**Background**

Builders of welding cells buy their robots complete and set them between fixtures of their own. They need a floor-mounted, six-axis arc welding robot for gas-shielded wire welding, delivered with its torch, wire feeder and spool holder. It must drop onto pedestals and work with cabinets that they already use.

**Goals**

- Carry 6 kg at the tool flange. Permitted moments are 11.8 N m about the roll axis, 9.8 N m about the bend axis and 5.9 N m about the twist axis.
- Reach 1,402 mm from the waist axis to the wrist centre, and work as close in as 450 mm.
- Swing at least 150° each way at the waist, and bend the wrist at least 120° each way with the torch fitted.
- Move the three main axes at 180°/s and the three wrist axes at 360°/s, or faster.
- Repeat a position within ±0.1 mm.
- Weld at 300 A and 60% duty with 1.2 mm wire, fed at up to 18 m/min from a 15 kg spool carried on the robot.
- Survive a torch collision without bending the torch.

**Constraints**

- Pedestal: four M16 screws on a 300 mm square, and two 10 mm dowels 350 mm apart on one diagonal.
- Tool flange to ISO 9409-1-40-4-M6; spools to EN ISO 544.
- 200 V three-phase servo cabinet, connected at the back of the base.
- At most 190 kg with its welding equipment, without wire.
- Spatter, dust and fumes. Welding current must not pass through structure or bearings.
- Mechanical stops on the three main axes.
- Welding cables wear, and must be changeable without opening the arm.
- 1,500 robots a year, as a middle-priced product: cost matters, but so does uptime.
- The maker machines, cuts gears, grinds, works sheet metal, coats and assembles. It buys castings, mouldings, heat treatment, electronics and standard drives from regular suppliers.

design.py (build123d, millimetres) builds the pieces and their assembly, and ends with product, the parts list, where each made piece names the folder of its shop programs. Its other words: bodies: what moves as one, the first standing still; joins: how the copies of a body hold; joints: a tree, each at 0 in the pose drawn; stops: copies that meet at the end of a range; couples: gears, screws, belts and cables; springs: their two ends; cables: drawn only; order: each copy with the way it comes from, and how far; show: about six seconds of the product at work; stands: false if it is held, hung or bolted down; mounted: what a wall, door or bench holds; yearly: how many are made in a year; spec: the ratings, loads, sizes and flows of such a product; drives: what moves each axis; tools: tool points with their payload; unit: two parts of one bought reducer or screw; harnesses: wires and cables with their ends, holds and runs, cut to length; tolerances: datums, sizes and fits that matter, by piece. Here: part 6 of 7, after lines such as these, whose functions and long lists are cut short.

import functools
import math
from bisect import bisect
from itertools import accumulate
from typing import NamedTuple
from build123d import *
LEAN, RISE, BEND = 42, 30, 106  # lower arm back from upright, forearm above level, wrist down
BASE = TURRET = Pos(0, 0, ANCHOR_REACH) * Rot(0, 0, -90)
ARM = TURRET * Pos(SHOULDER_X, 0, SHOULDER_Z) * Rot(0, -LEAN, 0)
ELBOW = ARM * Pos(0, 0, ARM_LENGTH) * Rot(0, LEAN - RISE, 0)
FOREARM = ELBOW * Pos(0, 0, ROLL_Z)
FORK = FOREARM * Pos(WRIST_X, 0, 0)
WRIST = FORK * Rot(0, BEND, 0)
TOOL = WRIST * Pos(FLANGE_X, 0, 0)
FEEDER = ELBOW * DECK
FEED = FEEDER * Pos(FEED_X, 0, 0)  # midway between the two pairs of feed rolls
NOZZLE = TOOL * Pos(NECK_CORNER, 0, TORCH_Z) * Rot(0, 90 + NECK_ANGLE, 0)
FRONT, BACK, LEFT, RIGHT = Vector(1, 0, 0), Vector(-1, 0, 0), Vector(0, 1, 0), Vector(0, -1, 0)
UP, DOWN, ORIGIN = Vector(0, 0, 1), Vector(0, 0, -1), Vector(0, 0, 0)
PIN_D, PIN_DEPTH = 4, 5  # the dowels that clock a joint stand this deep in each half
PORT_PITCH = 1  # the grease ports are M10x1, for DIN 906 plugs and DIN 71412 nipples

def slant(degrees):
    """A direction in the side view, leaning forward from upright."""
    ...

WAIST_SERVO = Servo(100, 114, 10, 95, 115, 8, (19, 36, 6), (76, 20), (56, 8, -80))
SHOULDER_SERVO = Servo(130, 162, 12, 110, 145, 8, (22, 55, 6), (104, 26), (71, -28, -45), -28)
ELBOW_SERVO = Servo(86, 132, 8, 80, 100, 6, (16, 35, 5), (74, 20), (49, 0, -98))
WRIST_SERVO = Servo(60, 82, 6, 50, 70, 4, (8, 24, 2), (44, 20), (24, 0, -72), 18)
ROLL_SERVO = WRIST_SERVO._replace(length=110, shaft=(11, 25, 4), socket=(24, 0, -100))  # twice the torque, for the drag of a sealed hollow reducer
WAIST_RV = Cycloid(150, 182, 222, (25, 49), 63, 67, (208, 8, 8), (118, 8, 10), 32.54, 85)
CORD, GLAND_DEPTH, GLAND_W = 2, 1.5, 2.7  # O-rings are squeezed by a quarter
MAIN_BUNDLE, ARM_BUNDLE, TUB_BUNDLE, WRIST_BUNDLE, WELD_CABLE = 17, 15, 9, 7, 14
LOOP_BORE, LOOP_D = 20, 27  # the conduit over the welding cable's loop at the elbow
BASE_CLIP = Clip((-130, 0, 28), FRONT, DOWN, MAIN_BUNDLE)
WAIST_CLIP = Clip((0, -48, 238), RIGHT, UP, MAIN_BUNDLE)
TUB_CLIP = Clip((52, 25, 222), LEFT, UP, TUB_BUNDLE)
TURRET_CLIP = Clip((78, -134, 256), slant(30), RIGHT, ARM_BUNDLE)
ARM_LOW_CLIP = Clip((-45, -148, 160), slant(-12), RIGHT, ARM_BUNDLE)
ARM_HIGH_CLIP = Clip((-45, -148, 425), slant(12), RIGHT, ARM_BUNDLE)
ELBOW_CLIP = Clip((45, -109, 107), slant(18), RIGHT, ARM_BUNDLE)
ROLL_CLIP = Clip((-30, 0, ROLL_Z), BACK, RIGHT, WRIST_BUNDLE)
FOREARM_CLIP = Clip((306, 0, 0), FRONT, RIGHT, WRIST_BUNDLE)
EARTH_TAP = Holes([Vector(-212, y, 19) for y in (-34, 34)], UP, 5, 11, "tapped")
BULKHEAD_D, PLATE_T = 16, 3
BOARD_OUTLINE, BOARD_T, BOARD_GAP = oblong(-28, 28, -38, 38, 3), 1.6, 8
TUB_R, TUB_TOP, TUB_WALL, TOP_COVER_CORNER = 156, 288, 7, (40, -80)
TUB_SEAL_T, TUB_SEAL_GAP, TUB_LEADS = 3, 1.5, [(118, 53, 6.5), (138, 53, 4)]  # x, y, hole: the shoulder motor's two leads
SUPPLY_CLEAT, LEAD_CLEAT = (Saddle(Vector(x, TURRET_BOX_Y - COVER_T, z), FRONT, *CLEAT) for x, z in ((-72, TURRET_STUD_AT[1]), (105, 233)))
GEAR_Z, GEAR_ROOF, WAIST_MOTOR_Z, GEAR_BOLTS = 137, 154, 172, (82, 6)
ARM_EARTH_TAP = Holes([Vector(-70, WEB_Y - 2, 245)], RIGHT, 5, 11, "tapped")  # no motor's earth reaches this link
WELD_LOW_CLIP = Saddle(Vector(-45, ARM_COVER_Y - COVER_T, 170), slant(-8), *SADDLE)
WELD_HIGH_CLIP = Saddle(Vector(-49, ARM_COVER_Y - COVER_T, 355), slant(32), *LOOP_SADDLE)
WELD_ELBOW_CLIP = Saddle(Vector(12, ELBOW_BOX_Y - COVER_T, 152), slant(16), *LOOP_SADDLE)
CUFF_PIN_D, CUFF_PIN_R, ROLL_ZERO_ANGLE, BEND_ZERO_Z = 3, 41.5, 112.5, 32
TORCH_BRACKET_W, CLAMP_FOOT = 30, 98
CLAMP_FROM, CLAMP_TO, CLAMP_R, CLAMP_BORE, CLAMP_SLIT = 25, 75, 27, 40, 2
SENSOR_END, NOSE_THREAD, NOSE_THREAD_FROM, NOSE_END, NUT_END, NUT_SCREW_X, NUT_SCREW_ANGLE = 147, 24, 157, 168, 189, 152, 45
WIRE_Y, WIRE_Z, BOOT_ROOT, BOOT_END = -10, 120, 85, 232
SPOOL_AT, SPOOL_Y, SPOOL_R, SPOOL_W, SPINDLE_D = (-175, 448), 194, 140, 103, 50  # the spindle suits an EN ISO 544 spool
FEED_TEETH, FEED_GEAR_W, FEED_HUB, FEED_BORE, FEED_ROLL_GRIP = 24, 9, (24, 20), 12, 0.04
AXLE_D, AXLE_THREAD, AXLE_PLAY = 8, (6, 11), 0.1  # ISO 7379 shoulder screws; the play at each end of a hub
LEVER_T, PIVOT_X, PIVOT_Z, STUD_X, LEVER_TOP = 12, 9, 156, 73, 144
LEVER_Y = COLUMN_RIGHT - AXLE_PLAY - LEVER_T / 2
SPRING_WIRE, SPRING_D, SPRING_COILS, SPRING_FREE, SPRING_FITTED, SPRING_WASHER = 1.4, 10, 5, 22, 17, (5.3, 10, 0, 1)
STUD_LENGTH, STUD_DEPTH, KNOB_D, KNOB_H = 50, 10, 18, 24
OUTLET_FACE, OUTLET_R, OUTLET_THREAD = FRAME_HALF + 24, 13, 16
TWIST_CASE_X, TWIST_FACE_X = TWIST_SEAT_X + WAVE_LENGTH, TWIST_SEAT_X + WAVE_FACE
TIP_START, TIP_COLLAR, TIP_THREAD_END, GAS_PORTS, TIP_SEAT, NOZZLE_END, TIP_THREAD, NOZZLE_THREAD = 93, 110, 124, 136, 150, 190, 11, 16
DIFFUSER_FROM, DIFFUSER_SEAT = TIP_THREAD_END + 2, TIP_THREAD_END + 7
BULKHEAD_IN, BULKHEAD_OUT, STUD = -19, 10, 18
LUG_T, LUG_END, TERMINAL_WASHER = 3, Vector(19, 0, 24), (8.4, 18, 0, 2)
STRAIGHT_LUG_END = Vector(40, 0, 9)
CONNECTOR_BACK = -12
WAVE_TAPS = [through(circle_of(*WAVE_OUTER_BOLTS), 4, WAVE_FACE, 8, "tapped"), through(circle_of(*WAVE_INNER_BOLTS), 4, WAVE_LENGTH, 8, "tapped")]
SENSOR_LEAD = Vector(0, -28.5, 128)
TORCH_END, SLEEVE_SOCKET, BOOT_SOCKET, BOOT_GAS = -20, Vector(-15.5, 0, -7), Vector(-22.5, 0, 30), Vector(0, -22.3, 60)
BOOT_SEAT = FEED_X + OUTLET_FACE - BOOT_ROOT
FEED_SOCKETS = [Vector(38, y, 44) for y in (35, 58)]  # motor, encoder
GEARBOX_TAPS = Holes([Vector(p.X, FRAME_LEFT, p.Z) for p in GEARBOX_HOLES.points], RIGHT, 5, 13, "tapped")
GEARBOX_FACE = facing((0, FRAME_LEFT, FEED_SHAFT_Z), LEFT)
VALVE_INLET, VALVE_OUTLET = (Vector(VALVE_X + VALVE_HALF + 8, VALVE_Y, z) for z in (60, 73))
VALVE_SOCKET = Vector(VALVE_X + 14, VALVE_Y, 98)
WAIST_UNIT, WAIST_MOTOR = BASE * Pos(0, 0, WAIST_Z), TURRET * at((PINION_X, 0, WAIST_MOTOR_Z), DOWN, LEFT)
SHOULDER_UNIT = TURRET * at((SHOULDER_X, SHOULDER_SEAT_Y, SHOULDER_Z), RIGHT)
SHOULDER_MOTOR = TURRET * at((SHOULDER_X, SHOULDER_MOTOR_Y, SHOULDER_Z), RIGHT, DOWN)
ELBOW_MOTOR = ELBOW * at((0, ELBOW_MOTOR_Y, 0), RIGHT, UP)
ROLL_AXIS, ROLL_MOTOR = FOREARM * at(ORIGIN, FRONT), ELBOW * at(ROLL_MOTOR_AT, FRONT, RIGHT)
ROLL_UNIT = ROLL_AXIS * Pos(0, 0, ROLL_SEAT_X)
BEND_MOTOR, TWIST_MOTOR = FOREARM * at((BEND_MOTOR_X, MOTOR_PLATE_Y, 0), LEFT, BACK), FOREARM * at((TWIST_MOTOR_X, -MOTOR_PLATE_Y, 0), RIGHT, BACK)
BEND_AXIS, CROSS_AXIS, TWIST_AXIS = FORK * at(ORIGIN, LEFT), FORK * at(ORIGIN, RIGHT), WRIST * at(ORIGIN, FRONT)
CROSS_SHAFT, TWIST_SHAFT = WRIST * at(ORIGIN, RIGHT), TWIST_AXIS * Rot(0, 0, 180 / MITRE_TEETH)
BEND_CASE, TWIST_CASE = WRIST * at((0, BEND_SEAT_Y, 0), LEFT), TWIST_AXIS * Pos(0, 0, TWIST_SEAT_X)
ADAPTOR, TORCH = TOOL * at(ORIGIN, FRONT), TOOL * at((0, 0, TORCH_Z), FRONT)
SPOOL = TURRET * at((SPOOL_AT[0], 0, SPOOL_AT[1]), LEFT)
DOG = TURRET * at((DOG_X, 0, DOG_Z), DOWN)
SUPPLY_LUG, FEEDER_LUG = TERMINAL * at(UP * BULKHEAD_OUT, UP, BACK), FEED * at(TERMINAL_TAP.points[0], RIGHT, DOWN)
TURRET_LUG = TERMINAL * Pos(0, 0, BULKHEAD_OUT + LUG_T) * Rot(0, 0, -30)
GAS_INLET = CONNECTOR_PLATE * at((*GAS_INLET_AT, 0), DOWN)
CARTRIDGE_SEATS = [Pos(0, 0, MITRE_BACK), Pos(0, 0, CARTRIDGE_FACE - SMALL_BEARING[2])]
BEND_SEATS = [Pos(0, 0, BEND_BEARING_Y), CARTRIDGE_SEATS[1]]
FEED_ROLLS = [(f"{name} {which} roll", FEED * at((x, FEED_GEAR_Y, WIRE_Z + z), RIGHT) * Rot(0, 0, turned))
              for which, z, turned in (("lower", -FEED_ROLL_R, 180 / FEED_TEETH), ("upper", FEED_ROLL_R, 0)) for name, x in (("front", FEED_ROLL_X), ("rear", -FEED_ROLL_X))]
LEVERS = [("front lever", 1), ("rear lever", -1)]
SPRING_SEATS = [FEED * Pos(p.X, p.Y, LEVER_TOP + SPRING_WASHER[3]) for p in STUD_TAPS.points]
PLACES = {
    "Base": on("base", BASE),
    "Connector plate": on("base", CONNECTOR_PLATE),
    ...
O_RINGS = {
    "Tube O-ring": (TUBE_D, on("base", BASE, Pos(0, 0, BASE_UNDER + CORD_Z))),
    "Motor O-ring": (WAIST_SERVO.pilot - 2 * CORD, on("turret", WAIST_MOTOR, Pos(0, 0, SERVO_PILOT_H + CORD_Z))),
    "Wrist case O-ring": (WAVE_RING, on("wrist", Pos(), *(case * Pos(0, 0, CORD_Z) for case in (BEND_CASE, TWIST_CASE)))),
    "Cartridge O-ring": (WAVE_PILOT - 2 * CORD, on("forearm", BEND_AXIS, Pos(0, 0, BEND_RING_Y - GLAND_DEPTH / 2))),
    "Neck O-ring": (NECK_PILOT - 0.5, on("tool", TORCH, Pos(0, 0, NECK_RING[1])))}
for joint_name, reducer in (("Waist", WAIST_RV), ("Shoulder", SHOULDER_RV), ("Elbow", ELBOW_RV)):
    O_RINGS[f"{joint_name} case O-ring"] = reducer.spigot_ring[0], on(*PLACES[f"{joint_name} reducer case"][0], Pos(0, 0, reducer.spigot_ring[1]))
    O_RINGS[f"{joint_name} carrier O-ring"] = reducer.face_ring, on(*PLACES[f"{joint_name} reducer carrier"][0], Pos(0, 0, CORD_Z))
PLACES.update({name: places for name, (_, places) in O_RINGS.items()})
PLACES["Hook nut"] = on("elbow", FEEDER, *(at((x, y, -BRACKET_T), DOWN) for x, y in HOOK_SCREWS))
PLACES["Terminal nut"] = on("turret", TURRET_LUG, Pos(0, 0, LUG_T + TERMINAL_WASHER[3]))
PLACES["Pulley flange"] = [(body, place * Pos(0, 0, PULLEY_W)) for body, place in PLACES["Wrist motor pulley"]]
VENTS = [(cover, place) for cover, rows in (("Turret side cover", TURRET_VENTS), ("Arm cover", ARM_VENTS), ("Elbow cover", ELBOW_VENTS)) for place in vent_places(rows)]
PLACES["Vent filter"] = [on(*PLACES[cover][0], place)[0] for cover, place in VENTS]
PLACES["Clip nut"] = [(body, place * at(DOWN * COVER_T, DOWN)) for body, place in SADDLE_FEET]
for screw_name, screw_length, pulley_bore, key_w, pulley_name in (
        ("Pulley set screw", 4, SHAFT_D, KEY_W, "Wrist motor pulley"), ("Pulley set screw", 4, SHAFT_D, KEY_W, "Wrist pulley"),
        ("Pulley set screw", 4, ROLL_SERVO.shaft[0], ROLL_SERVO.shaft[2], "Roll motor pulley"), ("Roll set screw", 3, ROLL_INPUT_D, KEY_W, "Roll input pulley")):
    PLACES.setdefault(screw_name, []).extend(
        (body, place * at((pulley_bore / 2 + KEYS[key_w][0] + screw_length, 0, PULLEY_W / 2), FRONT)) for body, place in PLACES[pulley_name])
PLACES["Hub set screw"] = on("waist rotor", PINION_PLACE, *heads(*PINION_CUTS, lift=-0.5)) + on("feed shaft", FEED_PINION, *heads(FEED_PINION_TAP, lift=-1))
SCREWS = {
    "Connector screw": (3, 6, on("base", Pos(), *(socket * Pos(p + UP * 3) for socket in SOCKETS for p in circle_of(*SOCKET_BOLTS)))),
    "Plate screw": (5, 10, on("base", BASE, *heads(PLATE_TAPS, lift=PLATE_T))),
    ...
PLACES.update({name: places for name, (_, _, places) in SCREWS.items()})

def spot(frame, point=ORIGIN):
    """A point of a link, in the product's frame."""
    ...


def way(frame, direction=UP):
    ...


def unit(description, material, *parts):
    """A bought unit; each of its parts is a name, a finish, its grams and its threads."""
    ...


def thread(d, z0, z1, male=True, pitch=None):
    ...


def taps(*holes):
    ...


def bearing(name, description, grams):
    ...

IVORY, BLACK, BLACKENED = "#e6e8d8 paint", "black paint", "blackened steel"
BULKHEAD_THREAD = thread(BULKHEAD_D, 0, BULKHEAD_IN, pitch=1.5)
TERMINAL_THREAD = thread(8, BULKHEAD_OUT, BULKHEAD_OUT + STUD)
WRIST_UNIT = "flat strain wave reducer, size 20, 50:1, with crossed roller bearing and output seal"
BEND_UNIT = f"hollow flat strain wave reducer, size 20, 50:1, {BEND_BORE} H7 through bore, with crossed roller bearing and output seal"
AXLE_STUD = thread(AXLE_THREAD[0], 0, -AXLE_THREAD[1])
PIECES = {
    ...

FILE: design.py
    **unit(WRIST_UNIT, "steel", ("Wrist reducer case", "steel", 300), ("Wrist reducer output", "steel", 200, *taps(*WAVE_TAPS)),
           ("Wrist wave generator", "steel", 100)),
    **unit(WRIST_UNIT, "rubber NBR", ("Wrist reducer seal", "black rubber", 2)),
    **unit(BEND_UNIT, "steel", ("Bend reducer case", "steel", 300), ("Bend reducer output", "steel", 180, *taps(WAVE_TAPS[0])), ("Bend wave generator", "steel", 100)),
    **unit(BEND_UNIT, "rubber NBR", ("Bend reducer seal", "black rubber", 2)),
    **bearing("Gear bearing", "ball bearing 6813, 65x85x10", 130), **bearing("Roll bearing", "sealed ball bearing 6818 C3, 90x115x13", 280),
    **bearing("Bend bearing", "sealed ball bearing 6806, 30x42x7", 25),
    "Shaft bearing inner": {"bought": "BEARING 698"}, "Shaft bearing outer": {"bought": "BEARING 698"},  # sealed, 2RS, clearance C3
    "Nose bearing inner": {"bought": "BEARING 688"}, "Nose bearing outer": {"bought": "BEARING 688"},  # likewise
    **unit("lip seal 55x68x8", "rubber NBR", ("Tube seal", "black rubber", 18)),
    **unit("lip seal 35x50x8", "rubber NBR", ("Shoulder seal", "black rubber", 13)),
    **unit("lip seal 25x35x6", "rubber NBR", ("Elbow seal", "black rubber", 8)),
    **unit("lip seal 45x52x4", "rubber NBR", ("Flange seal", "black rubber", 3)),
    **unit("sealing cap 12x4", "rubber NBR", ("Sealing cap", "black rubber", 1)),
    **unit("parallel key DIN 6885 A 2x2x8", "steel", ("Shaft key", "steel", 0.2)),
    **unit("toothed belt HTD 240-5M-9", "rubber CR", ("Roll belt", "black rubber", 9)),
    **unit("toothed belt HTD 610-5M-9", "rubber CR", ("Bend belt", "black rubber", 22)),
    **unit("toothed belt HTD 410-5M-9", "rubber CR", ("Twist belt", "black rubber", 15)),
    **unit("urethane stop buffer 30x25 with M8 stud", "TPU", ("Buffer", "#cfc57a plastic", 30, thread(8, 0, -10))),
    **unit("screw plug M8 with sealing collar", "steel", ("Screw plug", BLACKENED, 5, thread(8, 0, -6))),
    **unit("screw plug M5 with sealing collar", "steel", ("Wrist plug", BLACKENED, 2, thread(5, 0, -6))),
    **unit("socket taper plug DIN 906 M10x1", "steel", ("Inlet plug", "zinc steel", 4, thread(10, 0, -8, pitch=PORT_PITCH))),
    **unit("urethane buffer sleeve 20x30x36", "TPU", ("Stop sleeve", "#cfc57a plastic", 17)),
    **unit("self-adhesive glass-fibre filter strip 70x13x1", "felt", ("Vent filter", "black felt", 0.3)),
    **unit("conical spring washer DIN 6796 8", "steel", ("Terminal washer", "zinc steel", 3)),
    **unit(f"two-part ribbed cable cleat {WELD_CABLE} mm", "aluminium", ("Cleat base", BLACK, 22), ("Cleat cap", BLACK, 11)),
    "Anchor washer": {"bought": "ISO7089 M16", "finish": BLACKENED},
    **unit("serrated lock washer DIN 6798 A 5.3", "steel", ("Earth lock washer", "zinc steel", 0.3)),
    **unit("split push-in grommet 25x11", "rubber CR", ("Grommet", "black rubber", 5)),
    **unit("circular connector MIL-C-5015 28-21P, 37 pins, normal key, with its plug", "aluminium", ("Base connector", "grey paint", 190)),
    **unit("circular connector MIL-C-5015 28-15SW, 35 sockets, key position W, with its plug", "aluminium", ("Signal connector", "grey paint", 190)),
    **unit("insulated welding current terminal post 350 A, M8", "brass", ("Welding terminal", "brass", 65, BULKHEAD_THREAD, TERMINAL_THREAD)),
    **unit("angled tube cable lug 80 mm2, M8, with insulating cap", "copper", ("Cable lug", "black rubber", 42)),
    **unit("straight tube cable lug 80 mm2, M8, with insulating cap", "copper", ("Straight lug", "black rubber", 40)),
    **unit("bulkhead push-in fitting for 6 mm hose", "brass", ("Gas inlet", "brass", 45, BULKHEAD_THREAD)),
    **unit("insulating wire conduit coupling", "PA6", ("Wire guide", "black plastic", 12, BULKHEAD_THREAD)),
    **unit("hexagon spacer M3x8, tapped through", "brass", ("Board spacer", "brass", 1, thread(3, 0, BOARD_GAP, False))),
    **unit(f"cushioned cable clip {MAIN_BUNDLE} mm", "steel", ("Main clip", "black rubber", 14)),
    **unit(f"cushioned cable clip {ARM_BUNDLE} mm", "steel", ("Arm clip", "black rubber", 11)),
    **unit(f"cushioned cable clip {WRIST_BUNDLE} mm", "steel", ("Wrist clip", "black rubber", 6)),
    **unit(f"cushioned cable clip {TUB_BUNDLE} mm", "steel", ("Tub clip", "black rubber", 7)),
    **unit(f"cushioned two-hole saddle {WELD_CABLE} mm", "steel", ("Welding cable clip", "black rubber", 10)),
    **unit(f"cushioned two-hole saddle {LOOP_D} mm", "steel", ("Conduit saddle", "black rubber", 14)),
    **unit("DC motor 42 V 80 W with worm gear, 2.6 N m at 200 rpm, insulated, with encoder", "aluminium",
           ("Feed gearbox", "#b4b7b9 paint", 480, *taps(GEARBOX_TAPS)), ("Feed motor", BLACK, 1050), ("Feed shaft", "steel", 120)),
    **unit("solenoid gas valve 24 V 7 W, shut at rest, with push-in fittings for 6 mm hose", "brass", ("Gas valve", "nickel", 120), ("Valve coil", "#b3261e plastic", 70)),
    **unit(f"shoulder screw ISO 7379 {AXLE_D}x{FEED_HUB[1]}", "steel", ("Roll axle", BLACKENED, 15, AXLE_STUD)),
    **unit(f"shoulder screw ISO 7379 {AXLE_D}x{LEVER_T}", "steel", ("Lever pivot", BLACKENED, 12, AXLE_STUD)),
    **unit(f"oiled sintered bush ISO 2795 {AXLE_D}x{FEED_BORE}x{FEED_HUB[1]}", "sintered bronze", ("Roll bush", "bronze", 9)),
    **unit(f"fluted knob {KNOB_D}x{KNOB_H} with M5 brass bush", "PA6", ("Pressure knob", "black plastic", 10, thread(5, 0, KNOB_H - 6, False))),
    **unit("wire conduit quick coupling, M8", "brass", ("Conduit coupling", "nickel", 40, thread(8, 0, -7))),
    **unit("torch shock sensor with insulated 350 A brass core, sprung seat and switch, 50 N at the nozzle", "aluminium",
           ("Shock sensor", "black plastic", 550, thread(16, CLAMP_FROM, CLAMP_FROM + 16, False), thread(NOSE_THREAD, NOSE_END, NOSE_THREAD_FROM - 2, pitch=1.5))),
    **unit("torch cable 350 A, torch end", "brass", ("Torch cable nut", "brass", 80, thread(16, CLAMP_FROM, CLAMP_FROM + 14)), ("Torch cable sleeve", "black rubber", 25)),
    **unit("torch cable 350 A, feeder end", "PA6", ("Torch cable boot", "#2f6fd0 plastic", 220, thread(OUTLET_THREAD, BOOT_SEAT, BOOT_SEAT - 20))),
    "Wire liner": {"bought": "spiral neck liner for 1.2 mm wire", "material": "steel", "finish": "steel", "grams": 18, "flexible": True},
    **unit("contact tip M6x45 for 1.2 mm wire", "copper", ("Contact tip", "copper", 14, thread(6, 0, -8))),
    **unit("nozzle insulator for a 350 A torch, glass-bonded mica for 400 C between brass threads", "brass", ("Nozzle insulator", "brass", 20,
           thread(TIP_THREAD, TIP_COLLAR + 3, DIFFUSER_FROM, False, 1), thread(NOZZLE_THREAD, DIFFUSER_FROM, TIP_COLLAR + 6, pitch=1))),
    **unit("ceramic gas diffuser for a 350 A torch", "ceramic", ("Gas diffuser", "white ceramic", 5)),
    "Neck sleeving": {"bought": "silicone glass-fibre sleeving 12x1, 250 C", "material": "silicone", "finish": "white rubber", "grams": 9, "flexible": True},
    **{name: {**part, "prop": True} for name, part in unit("spool of 1.2 mm welding wire, 15 kg", "steel", ("Spool", "black plastic", 700), ("Wire coil", "copper", 15000)).items()},
    "Bulkhead nut": {"bought": f"ISO4035 M{BULKHEAD_D}x1.5"},
    "Terminal nut": {"bought": "ISO4032 M8", "finish": "brass"},
    "Clip nut": {"bought": "CLINCH M5"}, "Hook nut": {"bought": "ISO7040 M5"},
    "Foot nut": {"bought": "ISO7040 M6"}, "Foot washer": {"bought": "ISO7089 M6"},
    "Pressure stud": {"bought": f"ROD M5x{STUD_LENGTH}"}, "Spring washer": {"bought": "ISO7089 M5"},
    "Hood spacer": {"bought": "ISO7089 M10"},
    "Dowel": {"bought": "ISO2338 6x14"},
    "Joint dowel": {"bought": f"ISO2338 {PIN_D}x{2 * PIN_DEPTH}"}, "Cuff dowel": {"bought": f"ISO2338 {CUFF_PIN_D}x{2 * PIN_DEPTH}"},
    "Shoulder washer": {"bought": "ISO7089 M8", "finish": BLACKENED}, "Elbow washer": {"bought": "ISO7089 M6", "finish": BLACKENED},  # 300 HV
    "Roll set screw": {"bought": "ISO4026 M3x3"}, "Neck set screw": {"bought": "ISO4026 M4x4", "finish": BLACKENED},
    "Pulley set screw": {"bought": "ISO4026 M3x4"},
    "Hub set screw": {"bought": "ISO4026 M5x6"},
    **{name: {"bought": f"ORING {bore}x{CORD}"} for name, (bore, _) in O_RINGS.items()},
    **{name: {"bought": f"ISO4762 M{d}x{length}", "finish": BLACKENED} for name, (d, length, _) in SCREWS.items()},
}

BODIES = {}
for piece_name, places in PLACES.items():
    for number, (body_name, _) in enumerate(places, 1):
        BODIES.setdefault(body_name, []).append(f"{piece_name}-{number}")


def hinge(name, parent, child, frame, axis=UP, **more):
    return {"name": name, "type": "hinge", "on": parent, "moves": child, "at": spot(frame), "axis": way(frame, axis), **more}


def named(name, *numbers):
    """The copies of a piece: all, or those numbered."""
    return [f"{name}-{k}" for k in numbers or range(1, len(PLACES[name]) + 1)]


def put(names, frame=None, direction=UP, travel=60):
    """A step that brings pieces, listed with commas, from a direction in a frame."""
    listed = [n if n[0] == "@" or n[-1].isdigit() else f"{n}-1" for n in names.split(", ")]
    return {"put": listed, "from": way(frame, direction), "travel": travel} if frame else {"put": listed}


def drive_in(name, *numbers, travel=0):
    """Steps that bring screws and the like along their own axes, one step for each direction."""
    steps = {}
    for copy in named(name, *numbers):
        steps.setdefault(tuple(way(PLACES[name][int(copy.rpartition("-")[2]) - 1][1])), []).append(copy)
    return [{"put": group, "from": list(axis), "travel": travel or (SCREWS[name][1] + 5 if name in SCREWS else 25)} for axis, group in steps.items()]


def aside(name, steps, frame, direction, travel):
    """A group built on the bench, then fitted."""
    return [{"group": name, "steps": steps}, put("@" + name, frame, direction, travel)]


def closing_cover(name, nuts, filters):
    steps = [put(name), *drive_in("Clip nut", *nuts), *(put(copy, ARM, LEFT, 10) for copy in named("Vent filter", *filters))]
    return aside(name.lower(), steps, ARM, RIGHT, 25) + drive_in(f"{name} screw")


def rings(name, k=1):
    return f"{name} bearing inner-{k}, {name} bearing outer-{k}"


def cartridge_steps(k, first, spacer, cartridge, axis):
    """Each bearing is pressed on by its inner ring, while the outer ring slides in its seat."""
    return [put(name, axis, UP, 55) for name in (first, spacer, cartridge, rings("Shaft", 2 * k + 1), f"Shaft spacer-{k + 1}")]


def mitre_steps(k, axis):
    """The shim goes last, over the gear. The twist gear is set by a gauge in the bend bore, the cross gear then by the backlash at its pulley."""
    return [put(f"Mitre gear-{k}"), *cartridge_steps(k, rings("Shaft", 2 * k), f"Mitre spacer-{k}", f"Mitre cartridge-{k}", axis),
            put(f"Shaft key-{k}", axis, FRONT, 10), put(f"Mitre shim-{k}", axis, DOWN, 45)]


def cycloid_steps(name, *more):
    frame = PLACES[f"{name} reducer case"][0][1]
    return [put(", ".join((f"{name} reducer case", f"{name} reducer carrier", *more))),
            put(f"{name} case O-ring", frame, UP, 50), put(f"{name} carrier O-ring", frame, DOWN, 30)]


def geared_motor_steps(k, name, frame):
    """The input gear is screwed to the motor on the bench, and enters the lip seal from behind."""
    steps = [put(f"{name} motor, {name} rotor"), put(f"{name} reducer input", frame, UP, 45), *drive_in("Input gear screw", k, travel=70)]
    return aside(f"{name.lower()} drive", steps, frame, DOWN, 120) + drive_in(f"{name} motor screw")


def wrist_reducer_steps(k, name, frame):
    steps = [put(f"{name} reducer case, {name} reducer seal, {name} reducer output, {name} wave generator"), put(f"Wrist case O-ring-{k}", frame, DOWN, 10)]
    return aside(f"wrist reducer {k}", steps, frame, UP, 40)


def wrist_drive_steps(k, name, frame):
    return aside(f"{name.lower()} drive", [
        put(f"Wrist motor plate-{k}"), put(f"Wrist motor-{k}, Wrist rotor-{k}", frame, DOWN, 30), *drive_in(f"{name} motor screw"),
        *aside(f"{name.lower()} pulley", [put(f"Wrist motor pulley-{k}"), *drive_in("Pulley flange", k)], frame, UP, 25), *drive_in("Pulley set screw", k)], frame, UP, 110)


def roll_steps(k, direction):
    """Bush and roll are pressed together with their gear on the bench."""
    steps = [put(f"Feed gear-{k}"), *drive_in("Roll bush", k), *drive_in("Feed roll", k)]
    return aside(FEED_ROLLS[k - 1][0], steps, FEED, direction, 45) + drive_in("Roll axle", k, travel=45)


def lever_steps(k):
    """The lever comes in with its gear lifted over the lower roll, and drops into mesh."""
    name = LEVERS[k - 1][0]
    return [{"group": name, "steps": [put(f"Pressure lever-{k}"), *roll_steps(k + 2, LEFT)]},
            {"put": ["@" + name], "path": [way(FEED, UP * 2.5), way(FEED, RIGHT * 60)]}, *drive_in("Lever pivot", k, travel=30)]


FEED_STEPS = [
    put("Feeder frame"), {"put": ["Guide tube-1"], "path": [way(FEED, BACK * 35), way(FEED, UP * 50)]}, *drive_in("Guide tube", 2, travel=55),
    put("Feeder foot", FEED, DOWN, 10), *drive_in("Frame screw"), put("Gas valve, Valve coil", FEED, LEFT, 10), *drive_in("Valve screw"),
    put("Feed gearbox, Feed motor, Feed shaft", FEED, LEFT, 80), *drive_in("Gearbox screw"), *drive_in("Feed pinion", travel=45), *drive_in("Hub set screw", 2, travel=10),
    *roll_steps(1, RIGHT), *roll_steps(2, RIGHT), *lever_steps(1), *lever_steps(2),
    *drive_in("Pressure stud", travel=40), *drive_in("Spring washer", travel=40), *drive_in("Pressure spring", travel=40), *drive_in("Pressure knob"),
    put("Torch socket", FEED, FRONT, 40), *drive_in("Socket screw"), *drive_in("Conduit coupling"), *drive_in("Feeder door"), *drive_in("Door screw")]
ORDER = [
    put("Base"), *drive_in("Stop pin", travel=90), *drive_in("Stop sleeve", travel=55), *drive_in("Main clip", 1),
    *aside("turret", [
        put("Turret"), put("Tube seal", TURRET, DOWN, 70),
        *aside("waist reducer", [*cycloid_steps("Waist", "Waist reducer input"), put("Centre gear", TURRET, UP, 40),
                                 *drive_in("Gear screw"), put(rings("Gear"), TURRET, UP, 30)], TURRET, DOWN, 70),
        *drive_in("Waist case bolt"), put("Stop dog", DOG, UP, 20), *drive_in("Dog screw")], TURRET, UP, 130),
    *drive_in("Waist carrier bolt"), put("Tube O-ring", BASE, DOWN, 60), put("Cable tube", BASE, DOWN, 190), *drive_in("Tube screw"),
    *drive_in("Screw plug", 1, 2),
    *drive_in("Main clip", 2), *drive_in("Tub clip"), put("Motor O-ring", TURRET, UP, 140),
    *aside("waist drive", [put("Waist motor, Waist rotor"), put("Waist pinion", TURRET, DOWN, 40), *drive_in("Hub set screw", 1)], TURRET, UP, 180),
    *drive_in("Waist motor screw"),
    put("Shoulder seal", SHOULDER_UNIT, UP, 40),
    *aside("shoulder reducer", cycloid_steps("Shoulder"), SHOULDER_UNIT, UP, 60), *drive_in("Shoulder carrier bolt"),
    *geared_motor_steps(1, "Shoulder", SHOULDER_MOTOR),
    put("Lower arm", ARM, RIGHT, 40), *drive_in("Shoulder washer", travel=65), *drive_in("Shoulder case bolt"), *drive_in("Buffer"), *drive_in("Screw plug", 3, 4, 5, 6),
    *aside("elbow", [
        put("Elbow housing"), *drive_in("Screw plug", 7, 8), put("Elbow seal", ELBOW, RIGHT, 40),
        *aside("elbow reducer", cycloid_steps("Elbow"), ELBOW, RIGHT, 160), *drive_in("Bolt ring", travel=60), *drive_in("Elbow carrier bolt"),
        *geared_motor_steps(2, "Elbow", ELBOW_MOTOR),
        put("Wrist clip-1", ELBOW, RIGHT, 160),
        *aside("roll reducer", [put("Roll reducer case, Roll reducer output, Roll wave generator"), put("Roll input pulley", ELBOW, BACK, 20),
                                *drive_in("Roll set screw")], ELBOW, FRONT, 70),
        *drive_in("Roll case screw"), put("Roll shaft", ELBOW, FRONT, 20), *drive_in("Roll shaft screw"),
        put("Wire guard", ELBOW, FRONT, 180), *drive_in("Guard screw", travel=95),
        put("Roll sleeve", ELBOW, FRONT, 140), put("Roll bearing inner, Roll bearing outer", ELBOW, FRONT, 50), *drive_in("Sleeve screw"), *drive_in("Cuff dowel"),
        {"group": "roll drive", "steps": [put("Roll motor bracket"), put("Roll motor, Roll rotor", ELBOW, BACK, 30), *drive_in("Roll motor screw"),
                                          put("Roll motor pulley", ELBOW, FRONT, 20), *drive_in("Pulley set screw", 5)]},
        {"put": ["@roll drive"], "path": [way(ELBOW, BACK * 1), way(ELBOW, RIGHT * 20), way(ELBOW, BACK * 20), way(ELBOW, RIGHT * 110)]},
        {"put": ["Roll belt-1"], "in_place": "wound"},  # the endless belts are slipped over their pulleys
        *drive_in("Ledge screw")], ELBOW, LEFT, 40),
    *drive_in("Elbow washer", travel=70), *drive_in("Elbow case bolt", travel=140), *drive_in("Inlet plug"),
    put("Forearm", FOREARM, FRONT, 40), *drive_in("Cuff screw"),
    {"put": ["Wrist clip-2"], "path": [way(FOREARM, RIGHT * 5), way(FOREARM, FRONT * 75), way(FOREARM, RIGHT * 70)]},
    *aside("wrist", [
        put("Wrist body"), *aside("twist shaft", mitre_steps(2, TWIST_SHAFT), WRIST, FRONT, 90), *drive_in("Nose screw"),
        *wrist_reducer_steps(2, "Wrist", TWIST_CASE), *drive_in("End washer", 2), *drive_in("End screw", 2, travel=25), *drive_in("Sealing cap"),
        *aside("wrist ring", [put("Wrist ring"), *drive_in("Flange seal")], WRIST, FRONT, 20), *drive_in("Ring screw"),
        *aside("tool flange", [put("Tool flange"), *drive_in("Joint dowel", 1), *drive_in("Dowel", 1)], WRIST, FRONT, 30), *drive_in("Flange screw"),
        *wrist_reducer_steps(1, "Bend", BEND_CASE), *drive_in("Bend case screw"), *drive_in("Cartridge O-ring"),
        put("Bend bearing inner, Bend bearing outer", WRIST, RIGHT, 20), *drive_in("Wrist plug")], FOREARM, FRONT, 110),
    *aside("bend shaft", [put("Bend shaft"), *cartridge_steps(0, rings("Nose"), "Bend spacer", "Bend cartridge", BEND_AXIS),
                          put("Shaft key-3, Shaft key-4", BEND_AXIS, FRONT, 10)], FOREARM, LEFT, 50),
    *drive_in("Bend output screw"), *drive_in("End washer", 1, travel=80), *drive_in("End screw", 1, travel=85),
    *aside("cross shaft", mitre_steps(1, CROSS_SHAFT), FOREARM, RIGHT, 60), *drive_in("Cheek screw"),
    *drive_in("Wrist pulley"), *drive_in("Pulley set screw", 3, 4),
    *wrist_drive_steps(1, "Bend", BEND_MOTOR), *wrist_drive_steps(2, "Twist", TWIST_MOTOR),
    *drive_in("Arm clip"),

    *aside("feeder", [put("Feeder bracket"), put("Cable hook", FEEDER, UP, 10), *drive_in("Hook screw"), *drive_in("Hook nut"),
                      *aside("feed unit", FEED_STEPS, FEEDER, UP, 20), *drive_in("Feeder screw"),
                      *({"put": named(f"Foot {name}", *feet), "path": [way(FEEDER, UP * 15), way(FEEDER, away * 100)]}
                        for name in ("washer", "nut") for feet, away in (((1,), RIGHT), ((2, 3), LEFT)))], FEEDER, UP, 60),
    *drive_in("Deck screw"),
    # The harnesses come soldered to the connector plate and are drawn in from the base, plugs and inserts first; the open clips are then screwed shut.
    *drive_in("Clip screw"), *drive_in("Base tray"), *drive_in("Tray screw"),
    *aside("connector plate", [put("Connector plate"), *drive_in("Base connector"), *drive_in("Signal connector"), *drive_in("Connector screw"),
                               *drive_in("Gas inlet"), *drive_in("Bulkhead nut", 1)], BASE, BACK, 55),
    *drive_in("Plate screw"), *drive_in("Earth lock washer", travel=170), *drive_in("Earth screw", travel=170),
    {"put": ["Bend belt-1", "Twist belt-1"], "in_place": "wound"}, *drive_in("Motor plate screw"),
    *aside("battery", [put("Battery lid"), *drive_in("Board spacer"), *drive_in("Spacer screw"), *drive_in("Battery board"), *drive_in("Board screw")], BASE, UP, 45),
    *drive_in("Lid screw"),
    put("Turret mouth seal", TURRET, RIGHT, 65), put("Elbow mouth seal", ELBOW, RIGHT, 60),
    *aside("side cover", [put("Turret side cover"), put("Welding terminal", TURRET, RIGHT, 40), *drive_in("Bulkhead nut", 2),
                          put("Vent filter-1", TURRET, LEFT, 10)], TURRET, RIGHT, 45),
    *drive_in("Side cover screw"),
    {"group": "top cover", "steps": [put("Turret top cover"), put("Tub seal", TURRET, DOWN, 10)]},
    {"put": ["@top cover"], "path": [way(TURRET, UP * 10), way(TURRET, BACK * 170), way(TURRET, UP * 20)]}, *drive_in("Top cover screw"),
    *closing_cover("Arm cover", (1, 2, 3, 4), (2,)), *drive_in("Grommet"), *closing_cover("Elbow cover", (5, 6), (3, 4)),
    *drive_in("Forearm cover"), *drive_in("Forearm cover screw"),
    # The welding cables come with their lugs on, and are laid before their cleats and saddles are shut.
    *drive_in("Cable lug"), *drive_in("Straight lug", 2), *drive_in("Straight lug", 1), *drive_in("Terminal washer"), *drive_in("Terminal nut"), *drive_in("Terminal screw"),
    *drive_in("Cleat base"), *drive_in("Cleat cap"), *drive_in("Cleat screw"), *drive_in("Welding cable clip"), *drive_in("Conduit saddle"), *drive_in("Saddle screw"),
    *drive_in("Torch adaptor"), *drive_in("Adaptor screw"),
    *drive_in("Joint dowel", 2, 3), *drive_in("Torch bracket"), *drive_in("Bracket screw"), *drive_in("Joint dowel", 4, 5),
    *drive_in("Torch clamp"), *drive_in("Clamp screw"), put("Shock sensor", TORCH, UP, 60), *drive_in("Pinch screw"), *drive_in("Neck O-ring", travel=35),
    *aside("neck", [{"group": "conductor", "steps": [put("Torch neck"), put("Neck holder", TORCH, DOWN, 30)]}, put("@conductor"),
                    *({**put(f"Neck {name}"), "along": f"{core}-1"} for name, core in (
                        ("sleeving", "Torch neck"), ("bush", "Neck sleeving"), ("jacket", "Torch neck"), ("nut", "Torch neck"))),
                    put("Neck collar", NOZZLE, UP, 25), put("Tip body", NOZZLE, UP, 15), put("Contact tip", NOZZLE, UP, 15),
                    *(put(name, NOZZLE, UP, 100) for name in ("Nozzle insulator", "Gas diffuser", "Gas nozzle"))], TORCH, UP, 40),
    *drive_in("Neck set screw"), {"put": ["Wire liner-1"], "in_place": "threaded"},
    put("Torch cable nut, Torch cable sleeve", TORCH, DOWN, 20), *drive_in("Torch cable boot", travel=80),
    *aside("spool stand", [put("Spool post"), *drive_in("Wire guide"), *drive_in("Bulkhead nut", 3),
                           put("Spool hood", SPOOL, UP, 100), put(", ".join(named("Hood spacer")), SPOOL, UP, 120),
                           put("Spool spindle", SPOOL, UP, 120), *drive_in("Spindle screw"), *drive_in("Dowel", 2)], TURRET, LEFT, 30),
    *drive_in("Post screw"), put("Spool, Wire coil", SPOOL, UP, 140),
    put("Drag washer", SPOOL, UP, 35), put("Drag plate", SPOOL, UP, 35), put("Spool nut", SPOOL, UP, 30),
    *({"put": named(f"Anchor {name}", *pair), "path": [way(BASE, UP * 55), way(BASE, away)]}
      for name in ("washer", "screw") for pair, away in (((1, 2), LEFT * 200), ((3, 4), RIGHT * 80))),
]

# ---------------------------------------------------------------- wiring
# The controller and the welding source stand in cabinets of their own. The controller's cables end at the base.
#   200 V three-phase, one servo amplifier an axis: J1 4.4 A, J2 5.7 A, J3 2.9 A, J4 1.6 A, J5 and J6 1.1 A; power connector, arm and wrist harnesses
#   24 V, one brake output an axis, 0.8 A at most; the stop buttons open the amplifiers' contactors and these outputs; power connector
#   5 V, 0.55 A, and one RS-485 pair an axis for the encoders; signal connector, battery board, screened cables
#   FG: each screen's drain wire has a contact at both ends, and is earthed through the signal connector
#   3.6 V, 0.2 mA, from the cell on the battery board, keeps the encoders' counts
#   42 V feeder drive, 2.5 A; 24 V gas valve, 0.3 A; 5 V feeder encoder; signal connector
#   24 V shock sensor input, closed at rest: signal connector, arm harness, torch cable, sensor lead
#   welding current, 350 A at 60% duty (270 A without end), all in open air: supply lead, turret terminal, welding lead, torch socket, torch cable
# The cabinet holds the breaker and the fuses of all rails. Plugs outside a closed casting are sealed and screwed.
# One closed length of silicone-coated glass sleeving, proof against spatter and rated 2.5 kV, is the second insulation from the turret's box
# to the elbow's. Being soft, it follows bends that would crack a corrugated conduit
ARM_SLEEVE = "sleeve"
SEALED, ENCLOSED = ("M17 7", "M12 8"), ("Micro-Fit 2x3", "JST GH 7")
AXIS_MOTORS = [("Waist motor-1", WAIST_MOTOR, WAIST_SERVO, SEALED, "AWG18", 4.4, 0.5),
               ("Shoulder motor-1", SHOULDER_MOTOR, SHOULDER_SERVO, SEALED, "AWG18", 5.7, 0.8),
               ("Elbow motor-1", ELBOW_MOTOR, ELBOW_SERVO, SEALED, "AWG20", 2.9, 0.4),
               ("Roll motor-1", ROLL_MOTOR, ROLL_SERVO, ENCLOSED, "AWG22", 1.6, 0.4),
               ("Wrist motor-1", BEND_MOTOR, WRIST_SERVO, ENCLOSED, "AWG24", 1.1, 0.3),
               ("Wrist motor-2", TWIST_MOTOR, WRIST_SERVO, ENCLOSED, "AWG24", 1.1, 0.3)]
CORE_COLOURS, SIGNAL_CABLE = ("red", "black", "blue", "violet", "orange", "grey", "green"), {"kind": "3x2x0.08 screened robot torsion cable with drain", "d": 3.4}
WELDING_AMPS, TORCH_ROPES, SHOCK_NETS = 270, 8, ("SHOCK+", "SHOCK-")


def encoder_nets(k):
    return ["+5V", "GND", f"SD{k}+", f"SD{k}-", "VBAT", "GND", "FG"]


CONTROLLER_NETS = ["+5V", "GND", *(net for k in range(1, 7) for net in encoder_nets(k)[2:4]), "+5V", "GND", "FG", "FG"]
CONTACTS = sorted(((4.6 * (a + b / 2), 4 * b) for a in range(-3, 4) for b in range(-3, 4) if abs(a + b) < 4), key=lambda p: p[::-1])


def end(copy, by, frame, point, out, row=None, **more):
    return {"on": copy, "by": by, "at": spot(frame, point), "out": way(frame, out), **({"row": way(frame, row)} if row else {}), **more}


def solder_cups(name, first, last):
    socket = PLACES[name][0][1]
    return end(f"{name}-1", "solder", socket, UP * CONNECTOR_BACK, DOWN, keyed="by insert, gender and key position",
               pins={str(n): spot(socket, (*CONTACTS[n - 1], CONNECTOR_BACK)) for n in range(first, last + 1)})


def welding_cable(start, finish):
    """One fine-stranded core of 14 mm: 3.4 A a mm2, in open air."""
    return [["WELD", f"{start}.1", f"{finish}.1", "80 mm2 silicone black", WELDING_AMPS]]


def shock_pair(start, finish, first_pins, second_pins):
    cores = [[net, a, b, colour, 0.05] for net, a, b, colour in zip(SHOCK_NETS, first_pins, second_pins, ("brown", "blue"))]
    return [{"kind": "2x0.14 robot cable", "d": 3, "from": start, "to": finish, "cores": cores}]


def fork(frame, point, along, **more):
    return {"at": spot(frame, point), "along": way(frame, along), **more}


def held(copy, frame, clip, screw, kind="Clip"):
    return {"by": copy, **fork(frame, clip.at, clip.along), "after": f"{kind} screw-{screw}"}


def led(frame, *points):
    return [spot(frame, p) for p in points]


def wrist_plugs(other, out):
    """The plug pairs in the elbow's box, at which the forearm's harness parts from the arm's."""
    return {name: end("Elbow housing-1", plug, ELBOW, point, out, FRONT, mates=f"{other}.{name}")
            for name, plug, point in (("wrist power", "Micro-Fit 2x6", (-61, -66, 142)), ("wrist signals", "Micro-Fit 2x7", (-61, -66, 156)))}


BOOT = PLACES["Torch cable boot"][0][1]
ARM_HARNESS = {
    "name": "Arm", "after": "Deck screw-1",
    "ends": {"power": solder_cups("Base connector", 1, 37), "signals": solder_cups("Signal connector", 25, 35),
             "earth": end("Earth lock washer-1", "ring M5", BASE, EARTH_TAP.points[0], Vector(-0.6, 0.8, 0), UP, after="Earth screw-1"),
             "base earth": end("Earth lock washer-2", "ring M5", BASE, EARTH_TAP.points[1], Vector(0.6, -0.8, 0), UP, after="Earth screw-2"),
             "arm earth": end("Earth lock washer-3", "ring M5", ARM, ARM_EARTH_TAP.points[0], DOWN, RIGHT, after="Earth screw-3"),
             "gas in": end("Gas inlet-1", "fitting", GAS_INLET, UP * BULKHEAD_IN, DOWN),
             "feeder": end("Feed gearbox-1", "M12 4", FEED, FEED_SOCKETS[0], FRONT, LEFT),
             "feeder signals": end("Feed gearbox-1", "M12 8", FEED, FEED_SOCKETS[1], FRONT, LEFT, keyed="by the lead's length and its numbered sleeve"),
             "valve": end("Valve coil-1", "M8 4", FEED, VALVE_SOCKET, FRONT, LEFT),
             "shock": end("Torch cable boot-1", "M8 3", BOOT, BOOT_SOCKET, BACK, after="Torch cable boot-1"),
             "gas out": end("Gas valve-1", "fitting", FEED, VALVE_INLET, FRONT), **wrist_plugs("Wrist", RIGHT)},
    "holds": {"well": fork(BASE, (-222, 0, 62), slant(145)), "box": fork(BASE, (-162, 0, 28), FRONT),
              "base": held("Main clip-1", BASE, BASE_CLIP, 1), "waist": held("Main clip-2", TURRET, WAIST_CLIP, 2),
              "tub": held("Tub clip-1", TURRET, TUB_CLIP, 9),
              "turret": held("Arm clip-1", TURRET, TURRET_CLIP, 3), "arm low": held("Arm clip-2", ARM, ARM_LOW_CLIP, 4),
              "arm high": held("Arm clip-3", ARM, ARM_HIGH_CLIP, 5), "elbow": held("Arm clip-4", ELBOW, ELBOW_CLIP, 6),
              "aft": fork(ELBOW, (0, -118, 166), BACK, body="elbow"), "y3": fork(ELBOW, (-25, 60, 158), LEFT, body="elbow"),
              "deck": fork(FEEDER, (114, -88, 14), UP, body="elbow")},
    "runs": [{"via": ["power", 165, "box"], "cover": "braid"}, ["power", 85, "earth"], {"via": ["signals", 185, "box"], "cover": "braid"},
             ["gas in", 165, "box"], ["base earth", 60, "box"],
             {"via": ["well", 78, "box"], "cover": "braid"}, {"via": ["box", 32, "base"], "cover": "braid"}, *([f"board {k}", 100, "well"] for k in range(1, 7)),
             # A slack turn round the waist's axis winds and unwinds on the tray, and shares the travel with the length in the tube.
             {"via": ["base", 740, *led(BASE, (-85, -45, 26), (-20, -100, 24), (65, -80, 24), (98, -5, 22), (62, 42, 21), (14, 16, 34), (0, 0, 75), (0, 8, 185),
                                        (0, -10, 228)), "waist"], "cover": "braid"},
             {"via": ["waist", 182, *led(TURRET, (10, -78, 236), (42, -80, 228), (54, -45, 224)), "tub"], "cover": "braid"},
             {"via": ["tub", 175, *led(TURRET, (25, 85, 212)), "motor 1"], "cover": "sleeve"}, ["tub", 225, *led(TURRET, (25, 100, 215)), "encoder 1"],
             {"via": ["tub", 155, *led(TURRET, (80, 66, 228), (112, 58, 256), (*TUB_LEADS[0][:2], TUB_TOP)), "motor 2"], "cover": "sleeve"},
             ["tub", 180, *led(TURRET, (85, 74, 232), (126, 62, 260), (*TUB_LEADS[1][:2], TUB_TOP)), "encoder 2"],
             {"via": ["waist", 160, *led(TURRET, (8, -95, 230), (45, -130, 222)), "turret"], "cover": "braid"},
             {"via": ["turret", 370, *led(TURRET, (118, -138, 318), (156, -144, 385), (130, -148, 452), (68, -148, 482)), "arm low"], "cover": ARM_SLEEVE},
             {"via": ["arm low", 268, "arm high"], "cover": ARM_SLEEVE}, ["arm low", 82, "arm earth"],
             {"via": ["arm high", 290, *led(ARM, (-28, -150, 490), (0, -152, 552), (35, -128, 615)), "elbow"], "cover": ARM_SLEEVE},
             {"via": ["elbow", 100, *led(ELBOW, (42, -116, 150)), "aft"], "cover": "braid"},
             {"via": ["elbow", 70, "motor 4"], "cover": "sleeve"}, ["elbow", 85, "encoder 4"],
             {"via": ["aft", 95, "wrist power"], "cover": "sleeve"}, ["aft", 90, "wrist signals"],
             {"via": ["elbow", 156, *led(ELBOW, (60, -106, 160), (84, -96, 183), (108, -89, 192)), "deck"], "cover": "braid"},
             {"via": ["deck", 180, *led(FEEDER, (110, -55, 40), (95, 10, 40)), "feeder"], "cover": "sleeve"},
             ["deck", 215, *led(FEEDER, (118, -55, 45), (108, 25, 42)), "feeder signals"],
             {"via": ["deck", 195, *led(FEEDER, (128, -60, 70), (146, 5, 92)), "valve"], "cover": "sleeve"},
             {"via": ["deck", 130, *led(FEEDER, (114, -94, 85)), "shock"], "cover": "sleeve"},
             ["deck", 180, *led(FEEDER, (124, -62, 54), (132, 0, 58)), "gas out"],
             {"via": ["aft", 195, *led(ELBOW, (-25, -80, 168), (-25, 0, 160)), "y3"], "cover": "grey sleeve"},
             {"via": ["y3", 95, "motor 3"], "cover": "grey sleeve"}, ["y3", 110, "encoder 3"]],
    "wires": [[net, f"signals.{25 + n}", pin, size, amps] for n, (net, pin, size, amps) in enumerate((
        ("FEED+", "feeder.1", "AWG20 PTFE red", 2.5), ("FEED-", "feeder.2", "AWG20 PTFE black", 2.5),
        ("GAS+", "valve.1", "AWG26 PTFE yellow", 0.3), ("GAS-", "valve.3", "AWG26 PTFE blue", 0.3),
        (SHOCK_NETS[0], "shock.1", "AWG26 PTFE brown", 0.05), (SHOCK_NETS[1], "shock.3", "AWG26 PTFE blue", 0.05)))]
    + [["PE", "power.37", "earth.1", "AWG16 PTFE green-yellow"], ["PE", "base earth.1", "arm earth.1", "AWG20 PTFE green-yellow"]],
    "cables": [{**SIGNAL_CABLE, "from": "signals", "to": "feeder signals",
                "cores": [[net, str(31 + n), str(n + 1), CORE_COLOURS[n], 0.05] for n, net in enumerate(("F5V", "F0V", "FA", "FB", "FG"))]},
               {"kind": "black PU gas hose", "d": 6, "from": "gas in", "to": "gas out"}]}
WRIST_HARNESS = {
    "name": "Wrist", "after": "Deck screw-1", "ends": wrist_plugs("Arm", LEFT),
    "holds": {"roll": held("Wrist clip-1", ELBOW, ROLL_CLIP, 7), "forearm": held("Wrist clip-2", FOREARM, FOREARM_CLIP, 8)},
    "runs": [{"via": ["wrist power", 80, "roll"], "cover": "sleeve"}, ["wrist signals", 85, "roll"], ["roll", 350, "forearm"],
             {"via": ["forearm", 65, "motor 5"], "cover": "sleeve"}, ["forearm", 65, "encoder 5"],
             *({"via": ["forearm", length, *led(FOREARM, (345, 8, 24), (385, 20, 35), (428, 28, 22)), plug], "cover": "sleeve"}
               for length, plug in ((185, "motor 6"), (175, "encoder 6")))],
    "wires": [], "cables": []}


def wire_axis(harness, k, power, signals):
    """Lays an axis's motor wires and encoder cable, each between two ends: a name, and the pins before this axis's."""
    gauge, motor_amps, brake_amps = AXIS_MOTORS[k - 1][4:]
    harness["wires"] += [
        [f"{net}{k}", *(f"{name}.{before + pin}" for name, before in power), f"{size} PTFE {colour}", amps] for pin, (net, size, colour, amps) in enumerate((
            ("U", gauge, "red", motor_amps), ("V", gauge, "white", motor_amps), ("W", gauge, "black", motor_amps), ("PE", gauge, "green-yellow", 0),
            ("BRAKE+", "AWG24", "yellow", brake_amps), ("BRAKE-", "AWG24", "blue", brake_amps)), 1)]
    cores = [[net, *(str(before + n + 1) for _, before in signals), CORE_COLOURS[n], 0.09 if n < 2 else 0.01] for n, net in enumerate(encoder_nets(k))]
    harness["cables"].append({**SIGNAL_CABLE, "from": signals[0][0], "to": signals[1][0], "cores": cores})


for axis, (motor_copy, motor_frame, motor, plugs, *_) in enumerate(AXIS_MOTORS, 1):
    apart, keyed = LEFT * (motor.spacing / 2), "by the lead's length and its numbered sleeve"
    angled = {"exit": way(motor_frame)} if motor is WAIST_SERVO else {}
    last_harness, power_from, signals_from = ARM_HARNESS, ("power", 6 * axis - 6), (f"board {axis}", 0)
    ARM_HARNESS["ends"][f"board {axis}"] = {"board": "Battery board-1", "ref": f"J{axis}", "keyed": keyed}
    if axis > 4:
        power_pair, signal_pair = ("wrist power", 6 * (axis - 5)), ("wrist signals", 7 * (axis - 5))
        wire_axis(ARM_HARNESS, axis, (power_from, power_pair), (signals_from, signal_pair))
        last_harness, power_from, signals_from = WRIST_HARNESS, power_pair, signal_pair
    for end_name, plug, offset in zip((f"motor {axis}", f"encoder {axis}"), plugs, (apart, -apart)):
        last_harness["ends"][end_name] = end(motor_copy, plug, motor_frame, Vector(motor.socket) + offset, FRONT, LEFT, keyed=keyed, **angled)
    wire_axis(last_harness, axis, (power_from, (f"motor {axis}", 0)), (signals_from, (f"encoder {axis}", 0)))
# The sealed plugs share their grommets and the cable tube with other leads, so their shells are screwed onto the inserts once these are through.
for end_name in (*(f"{kind} {k}" for kind in ("motor", "encoder") for k in (1, 2, 3)), "feeder", "feeder signals", "valve", "shock"):
    ARM_HARNESS["ends"][end_name]["fitted_in_place"] = True

HARNESSES = [
    ARM_HARNESS, WRIST_HARNESS,
    {"name": "Encoder link", "after": "Deck screw-1",
     "ends": {"signals": solder_cups("Signal connector", 1, len(CONTROLLER_NETS)), "board": {"board": "Battery board-1", "ref": "J7"}},
     "runs": [{"via": ["signals", 105, *led(BASE, (-250, -30, 95)), "board"], "cover": "twisted"}],
     "wires": [[net, f"signals.{n}", f"board.{n}", f"AWG26 PTFE {CORE_COLOURS[-1 if net == 'FG' else (n + 1) % 2 + 2 * ('SD' in net)]}",
                0.3 if net in ("+5V", "GND") else 0.01] for n, net in enumerate(CONTROLLER_NETS, 1)]},
    # The source's cable leaves the turret backward, outside the waist; it goes on to the source in a slack loop, which is the cell's.
    {"name": "Supply lead", "after": "Cleat base-1",
     "ends": {"turret": end("Welding terminal-1", "mould", SUPPLY_LUG, STRAIGHT_LUG_END, FRONT, drawn="Straight lug-2"),
              "source": {"by": "open", "body": "turret", "at": spot(TURRET, (-170, -191, 250)), "out": way(TURRET, slant(68))}},
     "holds": {"cleat": held("Cleat base-1", TURRET, SUPPLY_CLEAT, 1, "Cleat")},
     "runs": [["turret", 32, "cleat", 101, "source"]],
     "wires": welding_cable("source", "turret")},
    # It crosses the elbow in a slack loop beside the axis, where a corrugated conduit keeps it from chafing.
    # Its loop at the shoulder wears a sleeve against the arm cover's edge
    {"name": "Welding lead", "after": "Cleat base-2",
     "ends": {"turret": end("Welding terminal-1", "mould", TURRET_LUG, STRAIGHT_LUG_END, FRONT, drawn="Straight lug-1"),
              "feeder": end("Torch socket-1", "mould", FEEDER_LUG, LUG_END, UP, drawn="Cable lug-1")},
     "holds": {"cleat": held("Cleat base-2", TURRET, LEAD_CLEAT, 3, "Cleat"), "arm low": held("Welding cable clip-1", ARM, WELD_LOW_CLIP, 1, "Saddle"),
               "arm high": held("Conduit saddle-1", ARM, WELD_HIGH_CLIP, 3, "Saddle"), "elbow": held("Conduit saddle-2", ELBOW, WELD_ELBOW_CLIP, 5, "Saddle")},
     "runs": [["turret", 73, "cleat"],
              {"via": ["cleat", 530, *led(TURRET, (185, -225, 252), (220, -260, 325), (200, -252, 405), (138, -208, 455)), "arm low"], "cover": "sleeve"},
              ["arm low", 194, "arm high"],
              {"via": ["arm high", 434, *led(ARM, (0, -198, 415), (28, -222, 475), (14, -224, 550), (10, -194, 630)), "elbow"], "cover": f"conduit {LOOP_BORE}"},
              ["elbow", 190, *led(FEEDER, (42, -138, 30), (60, -95, 62)), "feeder"]],
     "wires": welding_cable("turret", "feeder")},
    {"name": "Gas lead",
     "ends": {"valve": end("Gas valve-1", "fitting", FEED, VALVE_OUTLET, FRONT), "boot": end("Torch cable boot-1", "fitting", BOOT, BOOT_GAS, RIGHT)},
     "runs": [["valve", 105, *led(FEED, (160, 28, 66), (178, 2, 68)), "boot"]], "cables": [{"kind": "black PU gas hose", "d": 6, "from": "valve", "to": "boot"}]},
    # A torsion hose package: eight thin current ropes, the gas hose and the sensor's pair lie loose in one sleeve, so that each turns by itself.
    # The wire's liner runs inside the gas hose
    {"name": "Torch cable",
     "ends": {"feeder": end("Torch cable boot-1", "mould", FEEDER, (BOOT_END, WIRE_Y, WIRE_Z), FRONT),
              "torch": end("Torch cable sleeve-1", "mould", TORCH, UP * TORCH_END, DOWN)},
     "runs": [{"via": ["feeder", 890, *led(ELBOW, (453, 0, 368), (609, 0, 370), (734, 0, 332), (796, 0, 242)), "torch"], "cover": "sleeve"}],
     "wires": [["WELD", "feeder.3", "torch.3", "10 mm2 PTFE black", WELDING_AMPS / TORCH_ROPES] for _ in range(TORCH_ROPES)],
     "cables": [{"kind": "black PU gas hose", "d": 6, "from": "feeder", "to": "torch"}, *shock_pair("feeder", "torch", "12", "12")]},
    {"name": "Sensor lead",
     "ends": {"sleeve": end("Torch cable sleeve-1", "M8 3", TORCH, SLEEVE_SOCKET, BACK, exit=way(TORCH)), "sensor": end("Shock sensor-1", "lead", TORCH, SENSOR_LEAD, RIGHT)},
     "holds": {"bracket": {"tie": "Torch bracket-1", **fork(TOOL, (84, -TORCH_BRACKET_W / 2 - 2, 80), FRONT)}},
     "runs": [["sleeve", 110, "bracket", 90, *led(TOOL, (120, -10, 74)), "sensor"]], "cables": shock_pair("sleeve", "sensor", "13", "12")}]

WAIST_RATIO, ELBOW_ANGLE = WAIST_RV.ratio, RISE - LEAN
product = {
    "name": "Six-axis arc welding robot, 6 kg, 1,402 mm",
    "yearly": 1500,
    "pieces": PIECES,
    "bodies": BODIES,
    # The outer rings in the wrist and the roll sleeve slide in, and are fixed with retaining compound once they have found their place.
    "joins": [
        ["Tube seal-1", "Turret-1", "press"], ["Shoulder seal-1", "Turret-1", "press"], ["Elbow seal-1", "Elbow housing-1", "press"],
        ["Gear bearing outer-1", "Turret-1", "press"], ["Gear bearing inner-1", "Waist reducer input-1", "press"],
        ["Roll bearing outer-1", "Roll sleeve-1", "glue"], ["Roll bearing inner-1", "Roll shaft-1", "press"],
        ["Bend bearing outer-1", "Wrist body-1", "press"], ["Bend bearing inner-1", "Mitre cartridge-1", "press"],
        ["Nose bearing outer-1", "Bend cartridge-1", "glue"], ["Nose bearing inner-1", "Bend shaft-1", "press"],
        ["Shaft bearing outer-1", "Bend cartridge-1", "glue"], ["Shaft bearing inner-1", "Bend shaft-1", "press"],
        *([f"Shaft bearing {part}-{k}", f"Mitre {seat}-{k // 2}", join] for k in range(2, 6) for part, seat, join in (("outer", "cartridge", "glue"), ("inner", "gear", "press"))),
        *([f"Pulley flange-{k}", f"Wrist motor pulley-{k}", "press"] for k in (1, 2)),
        ["Stop pin-1", "Base-1", "glue"], ["Tub seal-1", "Turret top cover-1", "glue"],
        ["Turret mouth seal-1", "Turret-1", "press"], ["Elbow mouth seal-1", "Elbow housing-1", "press"],
        *([copy, f"{cover}-1", "glue"] for copy, (cover, _) in zip(named("Vent filter"), VENTS)),
        *([copy, cover, "press"] for copy, cover in zip(named("Clip nut"), 4 * ["Arm cover-1"] + 2 * ["Elbow cover-1"])),
        *([copy, "Elbow housing-1", "press"] for copy in named("Grommet")),
        ["Flange seal-1", "Wrist ring-1", "press"], ["Sealing cap-1", "Wrist reducer output-1", "press"], ["Stop sleeve-1", "Stop pin-1", "press"],
        *([copy, seat, "press"] for copy, seat in zip(named("Joint dowel"), ["Tool flange-1"] + 2 * ["Torch adaptor-1"] + 2 * ["Torch bracket-1"])),
        ["Cuff dowel-1", "Roll shaft-1", "press"], *([copy, "Feeder frame-1", "glue"] for copy in named("Guide tube")),
        *([copy, gear, "press"] for name in ("Feed roll", "Roll bush") for copy, gear in zip(named(name), named("Feed gear"))),
        ["Dowel-1", "Tool flange-1", "press"], ["Dowel-2", "Spool spindle-1", "press"], ["Shock sensor-1", "Torch clamp-1", "clamp"],
        ["Torch neck-1", "Neck holder-1", "solder"]],  # tin-silver at 250 C locks and seals the thread, and leaves the copper hard
    # The torch stands off the flange's axis and would strike the forearm: it turns aside before the wrist folds fully,
    # and the wrist straightens before the flange turns all round.
    "joints": [
        hinge("J1", "base", "turret", WAIST_UNIT * Pos(0, 0, 35), range=[-170, 170]),
        hinge("J2", "turret", "lower arm", SHOULDER_UNIT * Pos(0, 0, 35), range=[-155 - LEAN, 90 - LEAN]),
        hinge("J3", "lower arm", "elbow", ELBOW * Pos(0, -40, 0), RIGHT, range=[-80 - ELBOW_ANGLE, 100 - ELBOW_ANGLE]),
        hinge("J4", "elbow", "forearm", ROLL_UNIT * Pos(0, 0, 15), range=[-180, 180]),
        hinge("J5", "forearm", "wrist", FORK, LEFT, range=[-140 - BEND, 140 - BEND], after={"J6": 90}),
        hinge("J6", "wrist", "tool", TWIST_AXIS * Pos(0, 0, TWIST_CASE_X - 6), range=[-360, 360], after={"J5": -BEND}),
        hinge("waist input", "turret", "waist input", TURRET * Pos(0, 0, GEAR_ROOF)),
        hinge("waist rotor", "turret", "waist rotor", WAIST_MOTOR, DOWN),
        hinge("shoulder rotor", "turret", "shoulder rotor", SHOULDER_MOTOR),
        hinge("elbow rotor", "elbow", "elbow rotor", ELBOW_MOTOR),
        hinge("roll input", "elbow", "roll input", ROLL_UNIT),
        hinge("roll rotor", "elbow", "roll rotor", ROLL_MOTOR),
        hinge("bend input", "forearm", "bend input", BEND_AXIS * BEND_SEATS[1]),
        hinge("bend rotor", "forearm", "bend rotor", BEND_MOTOR),
        hinge("twist input", "wrist", "twist input", TWIST_AXIS * CARTRIDGE_SEATS[1]),
        hinge("cross shaft", "wrist", "cross shaft", CROSS_AXIS * CARTRIDGE_SEATS[1]),
        hinge("twist rotor", "forearm", "twist rotor", TWIST_MOTOR),
        hinge("feed", "elbow", "feed shaft", FEED * GEARBOX_FACE.location, DOWN),
        *(hinge(body, "elbow", body, FEED * Pos(hand * PIVOT_X, LEVER_Y, PIVOT_Z), RIGHT * hand, range=[0, 1]) for body, hand in LEVERS),
        *(hinge(body, parent, body, place * Pos(0, 0, FEED_GEAR_W)) for (body, place), parent in zip(FEED_ROLLS, ("elbow", "elbow", "front lever", "rear lever"))),
        hinge("spool", "turret", "spool", SPOOL * Pos(0, 0, SPOOL_Y + SPOOL_W / 2), holds_by=["Drag washer-1", "Spool-1"])],
    "springs": [{"copy": copy, "from": [body, spot(seat)], "to": ["elbow", spot(seat, UP * SPRING_FITTED)]}
                for copy, (body, _), seat in zip(named("Pressure spring"), LEVERS, SPRING_SEATS)],
    "stops": [{"joint": body, "at": 0, "between": named("Feed roll", k + 2, k)} for k, (body, _) in enumerate(LEVERS, 1)],
